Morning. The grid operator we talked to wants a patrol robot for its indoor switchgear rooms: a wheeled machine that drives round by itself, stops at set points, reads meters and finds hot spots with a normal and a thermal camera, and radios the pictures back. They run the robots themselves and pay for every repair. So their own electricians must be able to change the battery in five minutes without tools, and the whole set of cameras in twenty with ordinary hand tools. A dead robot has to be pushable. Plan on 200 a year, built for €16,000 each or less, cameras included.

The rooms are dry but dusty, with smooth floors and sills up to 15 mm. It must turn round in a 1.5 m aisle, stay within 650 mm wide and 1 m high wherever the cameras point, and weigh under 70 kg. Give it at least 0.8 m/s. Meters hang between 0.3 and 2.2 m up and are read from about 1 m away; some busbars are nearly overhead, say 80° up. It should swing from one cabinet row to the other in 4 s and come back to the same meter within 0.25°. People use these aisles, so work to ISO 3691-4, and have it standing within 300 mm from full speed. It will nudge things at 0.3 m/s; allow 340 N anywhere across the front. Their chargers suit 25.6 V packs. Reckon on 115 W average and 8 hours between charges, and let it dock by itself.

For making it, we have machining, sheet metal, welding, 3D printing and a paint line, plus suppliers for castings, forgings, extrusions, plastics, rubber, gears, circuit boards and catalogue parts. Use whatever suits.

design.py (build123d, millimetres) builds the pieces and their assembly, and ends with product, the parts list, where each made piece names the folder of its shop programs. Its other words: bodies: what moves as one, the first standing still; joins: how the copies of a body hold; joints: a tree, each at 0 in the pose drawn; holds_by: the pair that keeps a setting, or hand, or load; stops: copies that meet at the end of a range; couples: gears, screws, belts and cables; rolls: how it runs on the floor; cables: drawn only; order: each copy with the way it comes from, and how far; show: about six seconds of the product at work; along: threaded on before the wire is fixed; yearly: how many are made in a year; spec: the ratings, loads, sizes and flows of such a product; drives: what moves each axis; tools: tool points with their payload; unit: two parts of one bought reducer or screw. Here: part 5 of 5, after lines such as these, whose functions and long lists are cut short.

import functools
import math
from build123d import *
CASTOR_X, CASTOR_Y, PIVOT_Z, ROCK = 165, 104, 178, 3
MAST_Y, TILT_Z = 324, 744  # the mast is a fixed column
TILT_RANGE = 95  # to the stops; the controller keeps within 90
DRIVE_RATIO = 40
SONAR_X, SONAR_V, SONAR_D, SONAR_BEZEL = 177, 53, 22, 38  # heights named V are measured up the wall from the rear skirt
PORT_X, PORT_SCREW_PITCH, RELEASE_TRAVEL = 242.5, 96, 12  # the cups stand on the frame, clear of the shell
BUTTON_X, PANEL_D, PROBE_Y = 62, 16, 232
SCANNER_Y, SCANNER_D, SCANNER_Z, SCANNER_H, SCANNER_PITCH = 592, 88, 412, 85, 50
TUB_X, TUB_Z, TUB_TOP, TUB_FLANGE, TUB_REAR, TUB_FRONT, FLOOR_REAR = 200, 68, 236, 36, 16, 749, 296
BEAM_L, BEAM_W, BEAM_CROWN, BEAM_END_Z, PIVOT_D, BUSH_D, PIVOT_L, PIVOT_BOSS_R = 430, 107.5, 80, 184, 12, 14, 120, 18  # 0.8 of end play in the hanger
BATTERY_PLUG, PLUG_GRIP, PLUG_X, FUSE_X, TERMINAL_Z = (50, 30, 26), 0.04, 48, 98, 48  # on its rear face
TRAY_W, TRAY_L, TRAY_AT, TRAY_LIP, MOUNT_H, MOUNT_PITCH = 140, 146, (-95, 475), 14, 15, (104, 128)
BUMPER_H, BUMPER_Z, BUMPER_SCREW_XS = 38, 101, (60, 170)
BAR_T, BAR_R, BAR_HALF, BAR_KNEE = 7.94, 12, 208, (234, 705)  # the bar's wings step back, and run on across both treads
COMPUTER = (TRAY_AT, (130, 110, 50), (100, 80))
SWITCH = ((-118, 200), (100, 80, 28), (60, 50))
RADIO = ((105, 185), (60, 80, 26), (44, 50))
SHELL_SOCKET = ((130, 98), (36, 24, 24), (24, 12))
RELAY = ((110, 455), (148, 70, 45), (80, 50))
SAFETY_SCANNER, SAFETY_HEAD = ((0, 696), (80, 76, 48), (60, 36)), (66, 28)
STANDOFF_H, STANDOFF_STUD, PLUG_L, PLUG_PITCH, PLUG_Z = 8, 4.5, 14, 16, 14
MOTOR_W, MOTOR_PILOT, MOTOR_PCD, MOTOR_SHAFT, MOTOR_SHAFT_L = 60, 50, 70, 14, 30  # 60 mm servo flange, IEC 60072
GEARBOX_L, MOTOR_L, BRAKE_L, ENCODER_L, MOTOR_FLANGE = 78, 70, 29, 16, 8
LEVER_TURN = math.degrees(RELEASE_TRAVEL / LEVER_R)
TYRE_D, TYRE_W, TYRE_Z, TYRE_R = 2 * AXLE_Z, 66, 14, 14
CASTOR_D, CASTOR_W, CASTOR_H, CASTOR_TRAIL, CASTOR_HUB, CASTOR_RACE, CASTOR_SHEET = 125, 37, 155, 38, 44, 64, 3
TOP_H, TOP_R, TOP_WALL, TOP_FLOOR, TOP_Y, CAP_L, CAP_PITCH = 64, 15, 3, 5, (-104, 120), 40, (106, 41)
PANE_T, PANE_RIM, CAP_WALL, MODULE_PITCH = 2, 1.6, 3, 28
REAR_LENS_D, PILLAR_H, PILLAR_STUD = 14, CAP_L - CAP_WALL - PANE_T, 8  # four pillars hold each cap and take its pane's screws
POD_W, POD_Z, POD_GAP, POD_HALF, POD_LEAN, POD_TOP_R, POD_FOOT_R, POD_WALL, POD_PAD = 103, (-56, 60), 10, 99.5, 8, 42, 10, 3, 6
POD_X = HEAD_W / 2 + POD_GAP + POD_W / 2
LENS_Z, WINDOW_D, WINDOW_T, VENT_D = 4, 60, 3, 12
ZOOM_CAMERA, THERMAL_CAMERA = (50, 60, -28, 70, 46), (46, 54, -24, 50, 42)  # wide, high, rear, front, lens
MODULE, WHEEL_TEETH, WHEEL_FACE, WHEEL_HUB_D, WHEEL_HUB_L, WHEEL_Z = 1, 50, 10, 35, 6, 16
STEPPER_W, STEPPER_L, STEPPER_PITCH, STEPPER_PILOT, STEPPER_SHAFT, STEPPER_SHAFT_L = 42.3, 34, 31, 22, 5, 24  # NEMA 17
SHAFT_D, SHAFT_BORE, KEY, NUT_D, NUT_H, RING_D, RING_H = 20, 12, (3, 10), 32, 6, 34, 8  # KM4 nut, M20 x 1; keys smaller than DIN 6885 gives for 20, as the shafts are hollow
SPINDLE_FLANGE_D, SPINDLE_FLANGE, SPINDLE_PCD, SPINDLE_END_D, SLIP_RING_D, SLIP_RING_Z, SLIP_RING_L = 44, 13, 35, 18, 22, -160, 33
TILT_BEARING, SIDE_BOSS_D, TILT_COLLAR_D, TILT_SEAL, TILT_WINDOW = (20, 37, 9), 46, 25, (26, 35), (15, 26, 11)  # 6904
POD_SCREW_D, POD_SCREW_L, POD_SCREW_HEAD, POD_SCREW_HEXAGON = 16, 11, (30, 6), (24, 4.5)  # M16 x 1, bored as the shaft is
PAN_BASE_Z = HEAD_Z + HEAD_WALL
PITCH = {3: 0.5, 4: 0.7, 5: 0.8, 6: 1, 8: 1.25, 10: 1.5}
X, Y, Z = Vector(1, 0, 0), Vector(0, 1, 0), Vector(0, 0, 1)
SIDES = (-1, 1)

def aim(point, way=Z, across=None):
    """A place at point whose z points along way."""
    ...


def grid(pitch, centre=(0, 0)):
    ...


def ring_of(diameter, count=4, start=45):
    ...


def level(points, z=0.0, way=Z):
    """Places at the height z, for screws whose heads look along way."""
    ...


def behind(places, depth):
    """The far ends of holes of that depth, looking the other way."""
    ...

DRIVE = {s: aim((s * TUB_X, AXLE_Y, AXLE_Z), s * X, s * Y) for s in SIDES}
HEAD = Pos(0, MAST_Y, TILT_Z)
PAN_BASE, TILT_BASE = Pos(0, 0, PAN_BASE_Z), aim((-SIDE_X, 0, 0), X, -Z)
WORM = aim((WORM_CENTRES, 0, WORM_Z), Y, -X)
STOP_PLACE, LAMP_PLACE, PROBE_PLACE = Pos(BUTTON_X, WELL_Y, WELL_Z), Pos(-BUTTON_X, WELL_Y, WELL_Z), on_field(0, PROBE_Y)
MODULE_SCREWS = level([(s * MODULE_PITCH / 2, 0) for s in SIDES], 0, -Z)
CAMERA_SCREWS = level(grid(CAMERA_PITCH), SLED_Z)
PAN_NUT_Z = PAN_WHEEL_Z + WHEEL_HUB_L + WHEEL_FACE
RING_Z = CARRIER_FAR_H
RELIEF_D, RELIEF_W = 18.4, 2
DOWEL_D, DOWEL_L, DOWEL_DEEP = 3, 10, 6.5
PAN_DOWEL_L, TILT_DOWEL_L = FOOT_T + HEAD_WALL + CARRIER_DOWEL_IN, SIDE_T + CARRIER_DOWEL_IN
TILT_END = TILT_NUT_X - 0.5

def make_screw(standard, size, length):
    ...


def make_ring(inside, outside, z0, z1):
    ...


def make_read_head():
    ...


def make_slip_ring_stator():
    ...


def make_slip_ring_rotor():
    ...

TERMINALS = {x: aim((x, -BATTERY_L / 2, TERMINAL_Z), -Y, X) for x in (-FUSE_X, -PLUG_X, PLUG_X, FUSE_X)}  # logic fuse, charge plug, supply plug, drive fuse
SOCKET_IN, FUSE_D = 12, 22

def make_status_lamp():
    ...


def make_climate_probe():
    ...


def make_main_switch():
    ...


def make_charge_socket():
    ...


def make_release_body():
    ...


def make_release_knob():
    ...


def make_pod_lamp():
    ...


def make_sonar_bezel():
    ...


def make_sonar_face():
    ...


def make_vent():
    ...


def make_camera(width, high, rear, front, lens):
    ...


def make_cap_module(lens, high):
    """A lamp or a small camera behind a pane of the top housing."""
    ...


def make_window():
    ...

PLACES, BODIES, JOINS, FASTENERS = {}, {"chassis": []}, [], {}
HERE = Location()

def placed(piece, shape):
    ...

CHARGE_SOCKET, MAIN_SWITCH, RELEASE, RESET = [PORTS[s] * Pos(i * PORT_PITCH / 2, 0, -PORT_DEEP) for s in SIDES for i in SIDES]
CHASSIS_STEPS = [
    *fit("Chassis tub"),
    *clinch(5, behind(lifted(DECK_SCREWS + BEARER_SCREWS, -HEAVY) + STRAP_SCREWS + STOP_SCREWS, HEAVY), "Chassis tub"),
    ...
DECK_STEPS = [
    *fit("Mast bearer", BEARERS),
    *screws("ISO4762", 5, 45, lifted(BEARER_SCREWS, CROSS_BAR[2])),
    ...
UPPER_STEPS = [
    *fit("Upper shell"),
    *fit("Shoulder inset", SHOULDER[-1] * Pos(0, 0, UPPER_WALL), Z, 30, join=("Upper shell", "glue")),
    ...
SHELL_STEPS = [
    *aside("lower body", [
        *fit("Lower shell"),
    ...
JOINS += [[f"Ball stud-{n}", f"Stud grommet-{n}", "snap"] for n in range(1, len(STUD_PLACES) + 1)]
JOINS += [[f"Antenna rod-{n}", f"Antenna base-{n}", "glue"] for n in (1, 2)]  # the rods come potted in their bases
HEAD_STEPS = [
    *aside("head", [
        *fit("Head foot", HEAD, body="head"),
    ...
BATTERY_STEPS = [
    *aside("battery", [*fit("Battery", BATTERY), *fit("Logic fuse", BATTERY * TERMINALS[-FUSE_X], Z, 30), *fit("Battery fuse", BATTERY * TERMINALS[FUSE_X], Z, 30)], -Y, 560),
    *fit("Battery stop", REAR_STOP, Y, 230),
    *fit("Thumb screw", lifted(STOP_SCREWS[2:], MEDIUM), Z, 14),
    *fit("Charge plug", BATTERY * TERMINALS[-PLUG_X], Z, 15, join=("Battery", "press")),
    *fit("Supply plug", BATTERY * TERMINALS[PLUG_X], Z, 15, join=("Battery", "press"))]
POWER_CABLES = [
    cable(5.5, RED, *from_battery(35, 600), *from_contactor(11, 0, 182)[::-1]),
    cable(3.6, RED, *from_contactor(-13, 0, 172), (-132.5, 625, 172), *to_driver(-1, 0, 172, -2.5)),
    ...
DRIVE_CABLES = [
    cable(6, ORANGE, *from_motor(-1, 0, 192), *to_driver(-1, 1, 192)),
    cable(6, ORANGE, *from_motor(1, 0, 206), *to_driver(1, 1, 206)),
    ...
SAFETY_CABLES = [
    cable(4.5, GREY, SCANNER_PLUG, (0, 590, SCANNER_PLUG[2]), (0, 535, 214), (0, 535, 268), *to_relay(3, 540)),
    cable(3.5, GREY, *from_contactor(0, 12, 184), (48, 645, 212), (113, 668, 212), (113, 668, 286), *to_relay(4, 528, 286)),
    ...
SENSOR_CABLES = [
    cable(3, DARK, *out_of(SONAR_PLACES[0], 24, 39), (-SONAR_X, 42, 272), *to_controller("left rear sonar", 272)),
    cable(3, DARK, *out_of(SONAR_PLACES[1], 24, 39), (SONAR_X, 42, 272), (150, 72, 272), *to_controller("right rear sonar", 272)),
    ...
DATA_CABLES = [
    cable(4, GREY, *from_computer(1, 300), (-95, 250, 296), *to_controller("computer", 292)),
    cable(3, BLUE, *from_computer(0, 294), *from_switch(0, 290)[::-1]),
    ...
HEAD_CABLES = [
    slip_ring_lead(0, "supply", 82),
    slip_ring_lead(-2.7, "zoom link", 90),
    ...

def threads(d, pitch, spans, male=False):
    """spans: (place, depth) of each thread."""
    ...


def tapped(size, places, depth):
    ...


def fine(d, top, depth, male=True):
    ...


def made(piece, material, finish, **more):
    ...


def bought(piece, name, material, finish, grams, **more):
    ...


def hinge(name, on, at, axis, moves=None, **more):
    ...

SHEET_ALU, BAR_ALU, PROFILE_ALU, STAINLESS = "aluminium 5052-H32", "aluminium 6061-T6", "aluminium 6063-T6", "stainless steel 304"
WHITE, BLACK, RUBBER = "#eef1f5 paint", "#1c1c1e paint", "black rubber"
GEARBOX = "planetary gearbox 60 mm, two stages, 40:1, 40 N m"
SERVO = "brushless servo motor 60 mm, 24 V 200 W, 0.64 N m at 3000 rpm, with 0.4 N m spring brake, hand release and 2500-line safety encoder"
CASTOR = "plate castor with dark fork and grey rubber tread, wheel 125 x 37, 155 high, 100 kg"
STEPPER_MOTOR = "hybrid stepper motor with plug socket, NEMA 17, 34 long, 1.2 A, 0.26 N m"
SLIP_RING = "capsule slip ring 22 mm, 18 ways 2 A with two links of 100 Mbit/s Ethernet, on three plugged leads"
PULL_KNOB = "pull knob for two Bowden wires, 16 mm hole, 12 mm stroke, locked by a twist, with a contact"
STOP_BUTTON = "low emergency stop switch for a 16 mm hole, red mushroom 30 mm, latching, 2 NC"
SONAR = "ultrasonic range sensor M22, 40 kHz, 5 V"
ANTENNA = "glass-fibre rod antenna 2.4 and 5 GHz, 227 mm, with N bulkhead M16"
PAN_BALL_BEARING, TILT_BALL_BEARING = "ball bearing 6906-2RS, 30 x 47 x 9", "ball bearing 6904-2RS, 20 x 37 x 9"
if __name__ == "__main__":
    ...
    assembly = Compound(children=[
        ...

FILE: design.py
        *placed("Status lamp", make_status_lamp()),  # Status lamp
        *placed("Climate probe", make_climate_probe()),  # Climate probe
        *placed("Main switch", make_main_switch()),  # Main switch
        *placed("Charge socket", make_charge_socket()),  # Charge socket
        *placed("Reset button", make_main_switch()),  # Reset button
        *placed("Release body", make_release_body()),  # Release body
        *placed("Release knob", make_release_knob()),  # Release knob
        *placed("Sonar bezel", make_sonar_bezel()),  # Sonar bezel
        *placed("Sonar face", make_sonar_face()),  # Sonar face
        *placed("Slip ring stator", make_slip_ring_stator()),  # Slip ring stator
        *placed("Slip ring rotor", make_slip_ring_rotor()),  # Slip ring rotor
        *placed("Pan code ring", make_ring(SPINDLE_END_D + 0.04, RING_D, 0, RING_H)),  # Pan code ring
        *placed("Tilt code ring", make_ring(TILT_COLLAR_D + 0.04, RING_D, 0, RING_H)),  # Tilt code ring
        *placed("Read head", make_read_head()),  # Read head
        *placed("Zoom camera", make_camera(*ZOOM_CAMERA)),  # Zoom camera
        *placed("Thermal camera", make_camera(*THERMAL_CAMERA)),  # Thermal camera
        *placed("Rear camera", make_cap_module(REAR_LENS_D, CAP_L - CAP_WALL - 0.5)),  # Rear camera
        *placed("Fill lamp", make_cap_module(40, 30)),  # Fill lamp
        *placed("Pod lamp", make_pod_lamp()),  # Pod lamp
        *placed("Glass window", make_window()),  # Glass window
        *placed("Germanium window", make_window()),  # Germanium window
        *placed("Vent", make_vent()),  # Vent
        *placed("Countersunk screw M3x8", make_screw(*FASTENERS["Countersunk screw M3x8"])),  # Countersunk screw M3x8
        *placed("Set screw M3x6", make_screw(*FASTENERS["Set screw M3x6"])),  # Set screw M3x6
        *placed("Set screw M4x5", make_screw(*FASTENERS["Set screw M4x5"])),  # Set screw M4x5
        *placed("Set screw M4x12", make_screw(*FASTENERS["Set screw M4x12"])),  # Set screw M4x12
        *placed("Cap screw M3x12", make_screw(*FASTENERS["Cap screw M3x12"])),  # Cap screw M3x12
        *placed("Cap screw M4x8", make_screw(*FASTENERS["Cap screw M4x8"])),  # Cap screw M4x8
        *placed("Cap screw M4x10", make_screw(*FASTENERS["Cap screw M4x10"])),  # Cap screw M4x10
        *placed("Cap screw M4x16", make_screw(*FASTENERS["Cap screw M4x16"])),  # Cap screw M4x16
        *placed("Cap screw M4x25", make_screw(*FASTENERS["Cap screw M4x25"])),  # Cap screw M4x25
        *placed("Cap screw M4x50", make_screw(*FASTENERS["Cap screw M4x50"])),  # Cap screw M4x50
        *placed("Cap screw M4x75", make_screw(*FASTENERS["Cap screw M4x75"])),  # Cap screw M4x75
        *placed("Cap screw M5x16", make_screw(*FASTENERS["Cap screw M5x16"])),  # Cap screw M5x16
        *placed("Cap screw M5x45", make_screw(*FASTENERS["Cap screw M5x45"])),  # Cap screw M5x45
        *placed("Cap screw M6x20", make_screw(*FASTENERS["Cap screw M6x20"])),  # Cap screw M6x20
        *placed("Cap screw M6x50", make_screw(*FASTENERS["Cap screw M6x50"])),  # Cap screw M6x50
        *placed("Cap screw M8x20", make_screw(*FASTENERS["Cap screw M8x20"])),  # Cap screw M8x20
        *placed("Button screw M3x5", make_screw(*FASTENERS["Button screw M3x5"])),  # Button screw M3x5
        *placed("Button screw M3x6", make_screw(*FASTENERS["Button screw M3x6"])),  # Button screw M3x6
        *placed("Button screw M3x8", make_screw(*FASTENERS["Button screw M3x8"])),  # Button screw M3x8
        *placed("Button screw M3x10", make_screw(*FASTENERS["Button screw M3x10"])),  # Button screw M3x10
        *placed("Button screw M3x16", make_screw(*FASTENERS["Button screw M3x16"])),  # Button screw M3x16
        *placed("Button screw M4x6", make_screw(*FASTENERS["Button screw M4x6"])),  # Button screw M4x6
        *placed("Button screw M4x8", make_screw(*FASTENERS["Button screw M4x8"])),  # Button screw M4x8
        *placed("Button screw M4x10", make_screw(*FASTENERS["Button screw M4x10"])),  # Button screw M4x10
        *placed("Button screw M4x16", make_screw(*FASTENERS["Button screw M4x16"])),  # Button screw M4x16
        *placed("Button screw M4x30", make_screw(*FASTENERS["Button screw M4x30"])),  # Button screw M4x30
        *placed("Button screw M4x35", make_screw(*FASTENERS["Button screw M4x35"])),  # Button screw M4x35
        *placed("Button screw M5x6", make_screw(*FASTENERS["Button screw M5x6"])),  # Button screw M5x6
        *placed("Button screw M5x10", make_screw(*FASTENERS["Button screw M5x10"])),  # Button screw M5x10
        *placed("Button screw M5x12", make_screw(*FASTENERS["Button screw M5x12"])),  # Button screw M5x12
        *placed("Button screw M6x20", make_screw(*FASTENERS["Button screw M6x20"])),  # Button screw M6x20
        *placed("Button screw M8x20", make_screw(*FASTENERS["Button screw M8x20"])),  # Button screw M8x20
    ])

product = {
    "name": "Indoor wheeled inspection robot",
    "yearly": 200,
    "pieces": {
        **made("Chassis tub", SHEET_ALU, BLACK),
        **made("Bulkhead", SHEET_ALU, "aluminium"),
        **made("Front plate", SHEET_ALU, BLACK),
        **made("Deck", SHEET_ALU, "aluminium"),
        **made("Cross member", BAR_ALU, "aluminium"),
        **made("Mast bearer", BAR_ALU, "aluminium"),
        **made("Shell bracket", SHEET_ALU, "aluminium"),
        **made("Castor beam", SHEET_ALU, BLACK),
        **made("Beam hanger", SHEET_ALU, "aluminium"),
        **made("Battery strap", "galvanised steel DX51D", "zinc steel"),
        **made("Battery pad", "foam", "black foam"),
        **made("Battery stop", SHEET_ALU, "aluminium"),
        **made("Electronics tray", SHEET_ALU, "aluminium"),
        **made("Scanner stand", SHEET_ALU, "aluminium"),
        **made("Bumper bar", SHEET_ALU, BLACK),
        **made("Dock block", "acetal (POM)", "black plastic"),
        **made("Charge plate", "copper", "nickel"),
        **made("Axle housing", BAR_ALU, "aluminium"),
        **made("Axle", "steel C45", "blackened steel"),
        **made("Axle sleeve", STAINLESS, "stainless steel"),
        **made("Wheel rim", BAR_ALU, "aluminium"),
        **made("Tyre", "rubber NR", RUBBER),
        **made("Column", PROFILE_ALU, BLACK),
        **made("Column foot", BAR_ALU, "aluminium"),
        **made("Column plug", BAR_ALU, BLACK),
        **made("Lower shell", "ABS", WHITE),
        **made("Upper shell", "ABS", WHITE),
        **made("Shoulder inset", "acrylic", "#2c3034 plastic"),
        **made("Shell cleat", SHEET_ALU, "aluminium"),
        **made("Hatch frame", SHEET_ALU, "aluminium"),
        **made("Upper hatch", SHEET_ALU, WHITE),
        **made("Lower hatch", SHEET_ALU, WHITE),
        **made("Port cup", "PA12", "#44484c plastic"),
        **made("Left corner guard", "PA12", "#9aa0a8 plastic"),
        **made("Right corner guard", "PA12", "#9aa0a8 plastic"),
        **made("Pedestal cover", "ABS", WHITE),
        **made("Name plate", SHEET_ALU, "aluminium"),
        **made("Neck boot", "rubber EPDM", RUBBER),
        **made("Scanner hood", "ABS", WHITE),
        **made("Pan spindle", STAINLESS, "stainless steel", threads=fine(SHAFT_D, PAN_BASE_Z + RING_Z, RING_Z + PAN_BASE_Z - PAN_NUT_Z)),
        **made("Pan spacer", STAINLESS, "stainless steel"),
        **made("Head foot", BAR_ALU, WHITE),
        **made("Head body", PROFILE_ALU, WHITE),
        **made("Side gasket", "rubber EPDM", "white rubber"),
        **made("Left side plate", BAR_ALU, WHITE),
        **made("Right side plate", BAR_ALU, WHITE),
        **made("Service cover", SHEET_ALU, WHITE),
        **made("Cover gasket", "rubber EPDM", "white rubber"),
        **made("Worm carrier", BAR_ALU, "aluminium"),
        **made("Worm shaft", "alloy steel 42CrMo4", "blackened steel"),
        **made("Tilt shaft", STAINLESS, "stainless steel", threads=threads(POD_SCREW_D, 1, [(aim((0, 0, s * TILT_END), s * Z), POD_SCREW_L + 1) for s in SIDES])),
        **made("Pod hub", BAR_ALU, "dark grey paint"),
        **made("Pod screw", "free-cutting steel 11SMnPb30", "zinc steel", threads=fine(POD_SCREW_D, -RELIEF_W, POD_SCREW_L - RELIEF_W)),
        **made("Pod tube", PROFILE_ALU, WHITE),
        **made("Pod front cap", BAR_ALU, WHITE),
        **made("Left pod rear cap", BAR_ALU, WHITE),
        **made("Right pod rear cap", BAR_ALU, WHITE),
        **made("Pod gasket", "rubber EPDM", "white rubber"),
        **made("Camera sled", SHEET_ALU, "aluminium"),
        **made("Top housing", PROFILE_ALU, WHITE),
        **made("Top cap", "ABS", "#1c1c1e plastic"),
        **made("Rear pane", "acrylic", "#17181a plastic"),
        **made("Front pane", "acrylic", "clear"),
        **made("Controller board", "FR4", "green plastic"),
        **made("Head board", "FR4", "green plastic"),
        **bought("Band", "EPDM edge profile 13 x 16, joined to a ring", "rubber", RUBBER, 330),
        **bought("Gearbox case", GEARBOX, "steel", "blackened steel", 650, threads=tapped(5, level(ring_of(MOTOR_PCD)) + level(ring_of(MOTOR_PCD), -GEARBOX_L, -Z), 10)),
        **bought("Gearbox output", GEARBOX, "steel", "steel", 370),
        **bought("Gearbox input", GEARBOX, "steel", "steel", 100),
        **bought("Motor case", SERVO, "aluminium", BLACK, 260),
        **bought("Motor stator", SERVO, "laminated steel", "copper", 480),
        **bought("Motor rotor", SERVO, "steel", "steel", 270),
        **bought("Motor brake", SERVO, "steel", "zinc steel", 350),
        **bought("Brake lever", SERVO, "steel", "zinc steel", 30),
        **bought("Motor encoder", SERVO, "pa6", "black plastic", 50),
        **bought("Castor plate", CASTOR, "zinc steel", "zinc steel", 304),
        **bought("Castor fork", CASTOR, "zinc steel", "blackened steel", 430),
        **bought("Castor hub", CASTOR, "pp", "#8d9094 plastic", 140),
        **bought("Castor tyre", CASTOR, "rubber", "#3a3d40 rubber", 236),
        **bought("Worm", "bored worm of a matched set, module 1, one start, right hand, centres 32, case-hardened and ground, bore 6", "case-hardening steel 16MnCr5", "ground steel", 27),
        **bought("Worm wheel", "throated worm wheel of a matched set, module 1, 50 teeth, centres 32, bore 20 with keyway", "phosphor bronze", "bronze", 185),
        **bought("Stepper case", STEPPER_MOTOR, "laminated steel", BLACK, 212, threads=tapped(3, level(grid((STEPPER_PITCH, STEPPER_PITCH))), 4.5)),
        **bought("Stepper shaft", STEPPER_MOTOR, "stainless steel 303", "ground steel", 8),
        "Axle bearing inner ring": {"bought": "BEARING 6005"},

        "Axle bearing outer ring": {"bought": "BEARING 6005"},
        "Worm bearing inner ring": {"bought": "BEARING 6800"},
        "Worm bearing outer ring": {"bought": "BEARING 6800"},
        "Worm end bearing inner ring": {"bought": "BEARING 696"},
        "Worm end bearing outer ring": {"bought": "BEARING 696"},
        **bought("Pan bearing inner ring", PAN_BALL_BEARING, "bearing steel", "steel", 16),
        **bought("Pan bearing outer ring", PAN_BALL_BEARING, "bearing steel", "steel", 31),
        **bought("Tilt bearing inner ring", TILT_BALL_BEARING, "bearing steel", "steel", 12),
        **bought("Tilt bearing outer ring", TILT_BALL_BEARING, "bearing steel", "steel", 25),
        **bought("Axle seal", "rotary shaft seal 30 x 47 x 7, type A, nbr", "rubber", RUBBER, 15),
        **bought("Pan seal", "rotary shaft seal 35 x 47 x 7, type A, nbr", "rubber", RUBBER, 12),
        **bought("Tilt seal", "rotary shaft seal 26 x 35 x 7, type A, nbr", "rubber", RUBBER, 7),
        **bought("Circlip", "bore circlip DIN 472 47 x 1.75, groove 49.5 x 1.85", "spring steel", "blackened steel", 7.5, flexible=True),
        **bought("Wheel key", "parallel key DIN 6885 B 8 x 7 x 18", "steel C45", "steel", 8),
        **bought("Shaft key", "parallel key DIN 6885 A 3 x 3 x 10", "steel C45", "steel", 0.7),
        **bought("Shaft nut", "slotted lock nut KM4, M20 x 1", "steel", "zinc steel", 19, threads=fine(SHAFT_D, NUT_H, NUT_H, False)),
        **bought("Shim", "shim ring DIN 988 20 x 28 x 0.5", "steel", "steel", 1.2),
        **bought("Worm shim", "precision shim ring 10 x 12 x 0.5", "steel", "steel", 0.14),
        **bought("Wave spring", "wave spring washer for bearing 6904, 36.6 x 29.4 x 0.5, free height 3.5, 100 N at 2", "spring steel", "steel", 1.5, flexible=True),
        **bought("Wheel washer", "shaft end washer for M8, 36 x 3", "steel", "zinc steel", 22),
        "Wave washer": {"bought": "DIN137 M4"},
        **bought("Thumb screw", "knurled thumb screw DIN 464 M5 x 12", "steel", "zinc steel", 16, threads=threads(5, PITCH[5], [(HERE, 12)], True)),
        **bought("Ball stud", "ball stud M5 for a rubber grommet, with hexagon socket", "steel", "zinc steel", 6, threads=threads(5, PITCH[5], [(Pos(0, 0, 6), 6)], True)),
        **bought("Wire adjuster", "adjusting screw M6 x 16 for a Bowden sheath, nylon lined", "brass", "brass", 5, threads=threads(6, PITCH[6], [(HERE, 16)], True)),
        **bought("Pivot bolt", "shoulder screw ISO 7379 12 x 120, M10", "steel", "blackened steel", 130, threads=threads(10, PITCH[10], [(Pos(0, 0, -PIVOT_L), 16)], True)),
        **bought("Pivot bush", "flanged plain bush 12 x 14 x 7, bronze and PTFE", "bronze", "bronze", 4),
        "Lock nut M8": {"bought": "ISO7040 M8"},
        "Lock nut M10": {"bought": "ISO7040 M10"},
        "Clinch nut M4": {"bought": "CLINCH M4"},
        "Clinch nut M5": {"bought": "CLINCH M5"},
        "Clinch nut M6": {"bought": "CLINCH M6"},
        "Insert M3": {"bought": "INSERT M3x4"},
        "Dowel": {"bought": "ISO2338 3x10"},
        "Pan dowel": {"bought": f"ISO2338 {DOWEL_D}x{PAN_DOWEL_L}"},
        "Tilt dowel": {"bought": f"ISO2338 {DOWEL_D}x{TILT_DOWEL_L}"},
        "Stop pin": {"bought": "ISO2338 4x12"},
        **bought("Spring pin", "slotted spring pin ISO 8752 2 x 10, heavy duty, 2.82 kN", "spring steel", "oiled spring steel", 0.15, flexible=True),
        "Neck screw": {"bought": "ISO7380 M4x8", "finish": "stainless steel"},
        **bought("Ring nut M12", "slotted round panel nut M12x1, 16 wide, 3 thick, brass", "brass", "brass", 2, threads=fine(12, 3, 3, False)),
        **bought("Ring nut M16", "ring nut M16x1, 22 wide, 4 thick, brass", "brass", "brass", 5, threads=fine(PANEL_D, 4, 4, False)),
        **bought("Ring nut M22", "ring nut M22x1, 28 wide, 4 thick, brass", "brass", "brass", 7, threads=fine(SONAR_D, 4, 4, False)),
        **bought("Rubber mount", "rubber buffer 15 x 15, M4 stud and M4 thread", "rubber", RUBBER, 8, threads=threads(4, PITCH[4], [(HERE, 8)], True) + tapped(4, [Pos(0, 0, MOUNT_H)], 5)),
        **bought("Pillar", "hexagon standoff M3 x 35, male and female", "steel", "blackened steel", 7, threads=threads(3, PITCH[3], [(HERE, PILLAR_STUD)], True) + tapped(3, [Pos(0, 0, PILLAR_H)], 8)),
        **bought("Stud standoff", "hexagon standoff M3 x 8, male and female", "brass", "brass", 1.7, threads=threads(3, PITCH[3], [(HERE, STANDOFF_STUD)], True) + tapped(3, [Pos(0, 0, STANDOFF_H)], 5.5)),
        **bought("Standoff", "hexagon standoff M3 x 8, female", "brass", "brass", 1.3, threads=tapped(3, [Pos(0, 0, STANDOFF_H)], STANDOFF_H)),
        **bought("Deck grommet", "rubber grommet, hole 32, bore 27", "rubber", RUBBER, 4),
        **bought("Column grommet", "rubber grommet, hole 24, bore 19", "rubber", RUBBER, 2),
        **bought("Stud grommet", "rubber grommet, hole 12, bore 7", "rubber", RUBBER, 1),
        **bought("Shaft grommet", "oval rubber grommet, slot 26 x 11", "rubber", RUBBER, 1),
        **bought("Battery", "LiFePO4 battery 25.6 V 40 Ah in a flat case, with protection board, thermistor, CAN, two fuse holders and a fused charge input that blocks reverse current", "steel", "#2f5f9e paint", 9800,
                 threads=threads(FUSE_D - 6, 1, [(TERMINALS[s * FUSE_X], 8) for s in SIDES])),
        **bought("Battery fuse", "fuse 10 x 38, 40 A 58 V, in a screw carrier", "pa6", "red plastic", 14, threads=fine(FUSE_D - 6, 0, 8)),
        **bought("Logic fuse", "fuse 10 x 38, 10 A 58 V, in a screw carrier", "pa6", "black plastic", 14, threads=fine(FUSE_D - 6, 0, 8)),
        **bought("Supply plug", "keyed battery plug, 50 A, with two auxiliary contacts of 15 A", "pc", "red plastic", 55),
        **bought("Charge plug", "keyed battery plug, 20 A, with three signal contacts", "pc", "grey plastic", 45),
        **bought("Ring lug", "angled ring terminal M4, 1.5 mm2, tinned", "copper", "tin", 1.5),
        **bought("Motor driver", "servo driver 24 V, 15 A, 30 A peak, CAN, with encoder output, safe torque off, safely limited speed and safe direction", "aluminium", BLACK, 300),
        **bought("Contactor", "DC contactor 50 A with mirror contact, coil 24 V 2 W", "pa6", "grey plastic", 150),
        **bought("Precharge resistor", "aluminium-housed resistor 22 ohm, for short pulses", "aluminium", "gold", 14),
        **bought("Safety relay", "configurable safety relay 24 V 5 W with a speed and direction monitor for two encoders, two channels, CAN, with inputs for mode, stop, safety edge, scanner, reset and contact feedback, and outputs that select the scanner's field", "pa6", "yellow plastic", 330, threads=tapped(4, level(grid(RELAY[2]), 0, -Z), 7)),
        **bought("Computer", "fanless navigation computer 24 V 25 W", "aluminium", "dark grey paint", 950, threads=tapped(3, level(grid(COMPUTER[2]), 0, -Z), 7)),
        **bought("Ethernet switch", "Ethernet switch, 5 ports, 24 V 3 W", "steel", "#2f5f9e paint", 240, threads=tapped(3, level(grid(SWITCH[2]), 0, -Z), 7)),
        **bought("Radio", "wireless client 2.4 and 5 GHz, 24 V 5 W", "aluminium", "grey paint", 200, threads=tapped(3, level(grid(RADIO[2]), 0, -Z), 7)),
        **bought("Shell socket", "junction block with a keyed socket of four poles", "pa6", "black plastic", 22, threads=tapped(3, level(grid(SHELL_SOCKET[2]), 0, -Z), 7)),
        **bought("Fan", "fan 80 x 25, 24 V 2 W", "pbt", "black plastic", 85),
        **bought("Fan guard", "wire finger guard for an 80 mm fan", "steel", "chrome", 14),
        **bought("Laser scanner", "laser scanner 25 m, Ethernet, 24 V 4 W", "aluminium", "#14161c plastic", 420, threads=tapped(4, level(grid((SCANNER_PITCH, SCANNER_PITCH)), 0, -Z), 8)),
        **bought("Safety scanner", "safety laser scanner, 3 m protective field, with two-channel inputs that switch its fields, 24 V 4 W", "aluminium", "yellow paint", 350, threads=tapped(4, level(grid(SAFETY_SCANNER[2])), 8)),
        **bought("Safety edge", "foam safety bumper with contact strips, 564 x 38, 45 mm of overtravel", "foam", "black foam", 380),
        **bought("Antenna base", ANTENNA, "brass", "#7c7f84 paint", 70, threads=fine(PANEL_D, 0, 12)),
        **bought("Antenna rod", ANTENNA, "glass fibre", "#b4b7bd plastic", 45),
        **bought("Stop button body", STOP_BUTTON, "pa6", "grey plastic", 11, threads=fine(PANEL_D, 0, 12)),
        **bought("Stop button head", STOP_BUTTON, "pa6", "#c0281e plastic", 6),
        **bought("Status lamp", "LED signal lamp 16 mm, dome 30 mm, green, 24 V 0.5 W", "pc", "#5cf0b4 plastic", 18, threads=fine(PANEL_D, 0, 12)),
        **bought("Climate probe", "temperature and humidity probe M12, I2C, 3.3 V", "pa6", "dark grey plastic", 8, threads=fine(12, 0, 12)),
        **bought("Main switch", "latching push switch 16 mm, 36 V 10 A", "stainless steel", "stainless steel", 14, threads=fine(PANEL_D, 0, 12)),
        **bought("Charge socket", "circular panel socket 16 mm, 2 poles, 10 A", "zinc", "chrome", 12, threads=fine(PANEL_D, 0, 12)),
        **bought("Reset button", "push button 16 mm, 1 NO", "stainless steel", "stainless steel", 14, threads=fine(PANEL_D, 0, 12)),
        **bought("Release body", PULL_KNOB, "zinc", "zinc steel", 25, threads=fine(PANEL_D, 0, 12)),
        **bought("Release knob", PULL_KNOB, "pa6", "yellow plastic", 10),
        **bought("Sonar bezel", SONAR, "abs", "#4c5560 plastic", 22, threads=fine(SONAR_D, 0, 12)),
        **bought("Sonar face", SONAR, "aluminium", "#c4c9d0 paint", 3),
        **bought("Slip ring stator", SLIP_RING, "pa6", "black plastic", 30),
        **bought("Slip ring rotor", SLIP_RING, "brass", "brass", 8),
        **bought("Pan code ring", "magnetic code ring of an absolute encoder, bore 18", "steel", "dark grey plastic", 25),
        **bought("Tilt code ring", "magnetic code ring of an absolute encoder, bore 25", "steel", "dark grey plastic", 18),
        **bought("Read head", "read head of an absolute magnetic encoder, 14 bit, SPI, 3.3 V", "pa6", "green plastic", 5),
        **bought("Zoom camera", "zoom camera 30x, 1920 x 1080, 12 V 5 W, with a socket for a lamp", "aluminium", BLACK, 290, threads=tapped(3, behind(CAMERA_SCREWS, 0), 6)),
        **bought("Thermal camera", "radiometric uncooled thermal camera 640 x 480, Ethernet, 12 V 3 W, with a socket for a lamp", "aluminium", "dark grey paint", 230, threads=tapped(3, behind(CAMERA_SCREWS, 0), 6)),
        **bought("Rear camera", "wide-angle camera module, 12 V 1 W", "aluminium", BLACK, 45, threads=tapped(3, MODULE_SCREWS, 6)),
        **bought("Fill lamp", "LED spot module with heat sink, 24 V 3 W", "aluminium", "aluminium", 70, threads=tapped(3, MODULE_SCREWS, 6)),
        **bought("Pod lamp", "LED flood lamp for a 16 mm hole, 50 degrees, 24 V 2 W", "aluminium", "aluminium", 16, threads=fine(PANEL_D, 0, 12)),
        **bought("Glass window", "coated glass window 60 x 3", "glass", "clear", 21),
        **bought("Germanium window", "coated germanium window 60 x 3", "germanium", "#2a2438 plastic", 45),
        **bought("Vent", "pressure-equalising vent plug M12x1", "pa6", "black plastic", 3, threads=fine(VENT_D, 0, 7)),
        **{piece: {"bought": f"{standard} M{size}x{length}", "finish": "blackened steel"} for piece, (standard, size, length) in FASTENERS.items()},
    },
    "bodies": BODIES,
    "joins": JOINS,
    "joints": [
        *[hinge(f"{side} wheel", "chassis", DRIVE[s].position, -X) for s, side in zip(SIDES, ("left", "right"))],
        *[hinge(f"{side} rotor", "chassis", DRIVE[s].position, -X) for s, side in zip(SIDES, ("left", "right"))],
        hinge("beam", "chassis", (0, CASTOR_Y, PIVOT_Z), Y, range=[-ROCK, ROCK], holds_by="load"),  # it rocks where the floor is uneven
        *[hinge(f"{side} castor swivel", "beam", (s * CASTOR_X, CASTOR_Y, CASTOR_H), Z, f"{side} castor fork") for s, side in zip(SIDES, ("left", "right"))],
        *[hinge(f"{side} castor wheel", f"{side} castor fork", (s * CASTOR_X, CASTOR_Y - CASTOR_TRAIL, CASTOR_D / 2), -X) for s, side in zip(SIDES, ("left", "right"))],
        hinge("pan", "chassis", HEAD.position, Z, "head"),
        hinge("tilt", "head", HEAD.position, X, "pods", range=[-TILT_RANGE, TILT_RANGE]),
        hinge("pan worm", "head", (HEAD * PAN_BASE * WORM).position, Y),
        hinge("tilt worm", "head", (HEAD * TILT_BASE * WORM).position, Y),
        {"name": "stop button", "type": "slide", "on": "chassis", "moves": "stop button", "at": list(STOP_PLACE.position), "axis": [0, 0, -1], "range": [0, 4], "holds_by": ["Stop button head-1", "Stop button body-1"]},
        {"name": "brake release", "type": "slide", "on": "chassis", "moves": "release knob", "at": list(RELEASE.position), "axis": [1, 0, 0], "range": [0, RELEASE_TRAVEL], "holds_by": ["Release knob-1", "Release body-1"]},
        *[hinge(f"{side} brake lever", "chassis", DRIVE[s].position, X) for s, side in zip(SIDES, ("left", "right"))],
    ],
    "stops": [
        *[{"joint": "beam", "at": s * ROCK, "between": ["Castor beam-1", "Chassis tub-1"]} for s in SIDES],
        *[{"joint": "tilt", "at": s * TILT_RANGE, "between": ["Stop pin-1", "Left side plate-1"]} for s in SIDES],
    ],
    "couples": [
        *[{"follows": f"{side} rotor", "drive": f"{side} wheel", "ratio": DRIVE_RATIO, "between": [f"Gearbox input-{n}", f"Gearbox output-{n}"], "unit": True} for n, side in ((1, "left"), (2, "right"))],
        {"follows": "pan worm", "drive": "pan", "ratio": WHEEL_TEETH, "between": ["Worm-1", "Worm wheel-1"]},
        {"follows": "tilt worm", "drive": "tilt", "ratio": -WHEEL_TEETH, "between": ["Worm-2", "Worm wheel-2"]},
        *[{"follows": f"{side} brake lever", "drive": "brake release", "ratio": LEVER_TURN / RELEASE_TRAVEL, "cable": True} for side in ("left", "right")],
    ],
    # Wheels: 0.64 N m x 40 x 0.88 at 3000 rpm, which is 0.98 m/s; the drivers limit the peak to the gearbox's 40 N m.
    # Head: half of 0.26 N m x 50 x 0.42 for the worm, which holds by itself at its lead angle of 4.1 degrees.
    "drives": [
        *[{"joint": f"{side} wheel", "by": [f"Motor stator-{n}", f"Motor rotor-{n}"], "rated": 22, "peak": 40, "speed": 450, "brake": True} for n, side in ((1, "left"), (2, "right"))],
        {"joint": "pan", "by": ["Stepper case-1", "Stepper shaft-1"], "rated": 2.7, "peak": 4.5, "speed": 60},
        {"joint": "tilt", "by": ["Stepper case-2", "Stepper shaft-2"], "rated": 2.7, "peak": 4.5, "speed": 45},
    ],
    "tools": [{"on": "Zoom camera-1", "at": [-POD_X, MAST_Y + POD_HALF, TILT_Z + LENS_Z], "payload_kg": 0}],  # it carries nothing but its own cameras
    "rolls": {"along": [0, 1, 0], "wheels": [["left wheel", "Tyre-1"], ["right wheel", "Tyre-2"], ["left castor wheel", "Castor tyre-1"], ["right castor wheel", "Castor tyre-2"]]},
    # Rails. Battery: 25.6 V (22 to 29), with both fuses and two plugs on its rear face. The charge plug takes 10 A from the four plates
    #   or 5 A from the socket, and carries the battery's CAN to the controller board: state of charge, current, and a charger's
    #   presence, which locks the drives while the socket is in use. The supply plug feeds both rails.
    #   Drive rail: 24 V, 21 A rated and 34 A peak; 40 A fuse, 6 mm2 to the contactor (50 A), 4 mm2 to each driver and back.
    #   Logic rail: 24 V, 4.6 A, 5.1 A at 22 V; 10 A fuse, 1.5 mm2 to the controller board, its 7.5 A fuse and the main switch (10 A).
    #   Branches, each with its own blade fuse on that board, behind the upper hatch: relay 1.8 A (3 A), computer 1 A (2 A), head 0.8 A (2 A), head's motors 0.8 A (2 A, behind the relay), the rest 1 A (2 A).
    #   On the controller board: 5 V, 1 A, for the sonars and the CAN transceiver; 3.3 V for processor and probe. On the head board: 12 V, 1 A, for the cameras, and 3.3 V.
    # Wheel motors (10.5 A, 17 A peak): each its own servo driver (15 A, 30 A peak), three cores of 1.5 mm2 in an orange sleeve; encoders: the same driver, grey cable.
    # Safety relay, grey cables. Inputs: both wheels' encoders (a cable from each driver), stop button (two channels), safety scanner, safety edge, reset button, the release
    #   knob's contact, the contactor's mirror contact, and RUN, FAST and SLOW from the controller board, with which it also speaks CAN. Outputs: safe torque off, limited speed
    #   and safe direction of each driver, the choice of the scanner's field (two channels, in the scanner's cable), brakes (0.25 A each), the head's motors, and the
    #   contactor's coil, 0.3 s after the precharge resistor. Drivers: CAN from the controller board.
    # Stopping. A trip, or loss of the logic rail, takes the torque off and closes the brakes at once. Their 16 N m a wheel slow the robot at 0.43 g; it tips at 0.64 g.
    #   The controller asks for a mode by FAST and SLOW, one on and the other off. The relay sets field and limits to suit, and trips if the encoders show more than they allow.
    #   Fast: both wheels forward, up to 0.98 m/s. It stands in 230 mm, with the scanner's delay; the field is 400 mm long.
    #   Slow, near dock and cabinets, and whenever FAST and SLOW agree: up to 0.3 m/s, from which it stands in 23 mm of the bumper's 45. The field ends at the bumper's nose,
    #   once the encoders show that speed, so the robot can drive up to its dock.
    #   In either mode the wheels differ by 0.24 m/s at most, and keep within 0.12 m/s as soon as one runs backward: the tail then sweeps at 0.3 m/s at most.
    #   With the field broken or the bumper pressed, the drivers are freed for backward only. After stop button or bumper it takes the reset button to free them.
    #   The release knob lifts both brakes without current, and the robot can be pushed.
    # Four sonars, fan, climate probe and status lamp: each a socket of the controller board, black cables; the stop button goes by the shell socket.
    # Computer, Ethernet switch, radio and laser scanner: 24 V from the controller board, blue Ethernet cables to the switch; antennas: coaxial to the radio.
    # Head: both 24 V branches and RS485 from the controller board, Ethernet of zoom and thermal camera from the switch, and video to the computer go up the column to the slip ring.
    #   Pan and tilt motors (1.2 A): two stepper drivers on the head board; both read heads (SPI), three cameras and the fill lamp: sockets of that board; pod lamps: through their cameras.
    "cables": [*POWER_CABLES, *DRIVE_CABLES, *SAFETY_CABLES, *SENSOR_CABLES, *DATA_CABLES, *HEAD_CABLES],
    "order": [*CHASSIS_STEPS, *DECK_STEPS, *SHELL_STEPS, *HEAD_STEPS, *BATTERY_STEPS],
    "show": [
        {"move": {"roll": 450}, "seconds": 1.5},
        {"move": {"pan": -90, "tilt": 45}, "seconds": 1.5},
        {"move": {"tilt": -45}, "seconds": 2},
        {"move": {"pan": 90, "tilt": 20}, "seconds": 3},
        {"move": {"pan": 0, "tilt": 0, "roll": 900}, "seconds": 1.5},
    ],
    "spec": {"grams": 55000, "volts": 25.6, "watts": 115, "run_hours": 8,
             "loads": [{"on": "Bumper bar-1", "newtons": 340, "way": [0, -1, 0]},  # a bump at 0.3 m/s, in the middle and before a tyre's outer edge
                       {"on": "Bumper bar-1", "newtons": 340, "way": [0, -1, 0], "at": [TUB_X + TYRE_Z + TYRE_W, BAR_KNEE[1] + BAR_T, BUMPER_Z]},
                       {"joint": "left wheel", "newton_metres": 40}]},  # the gearbox's peak
}
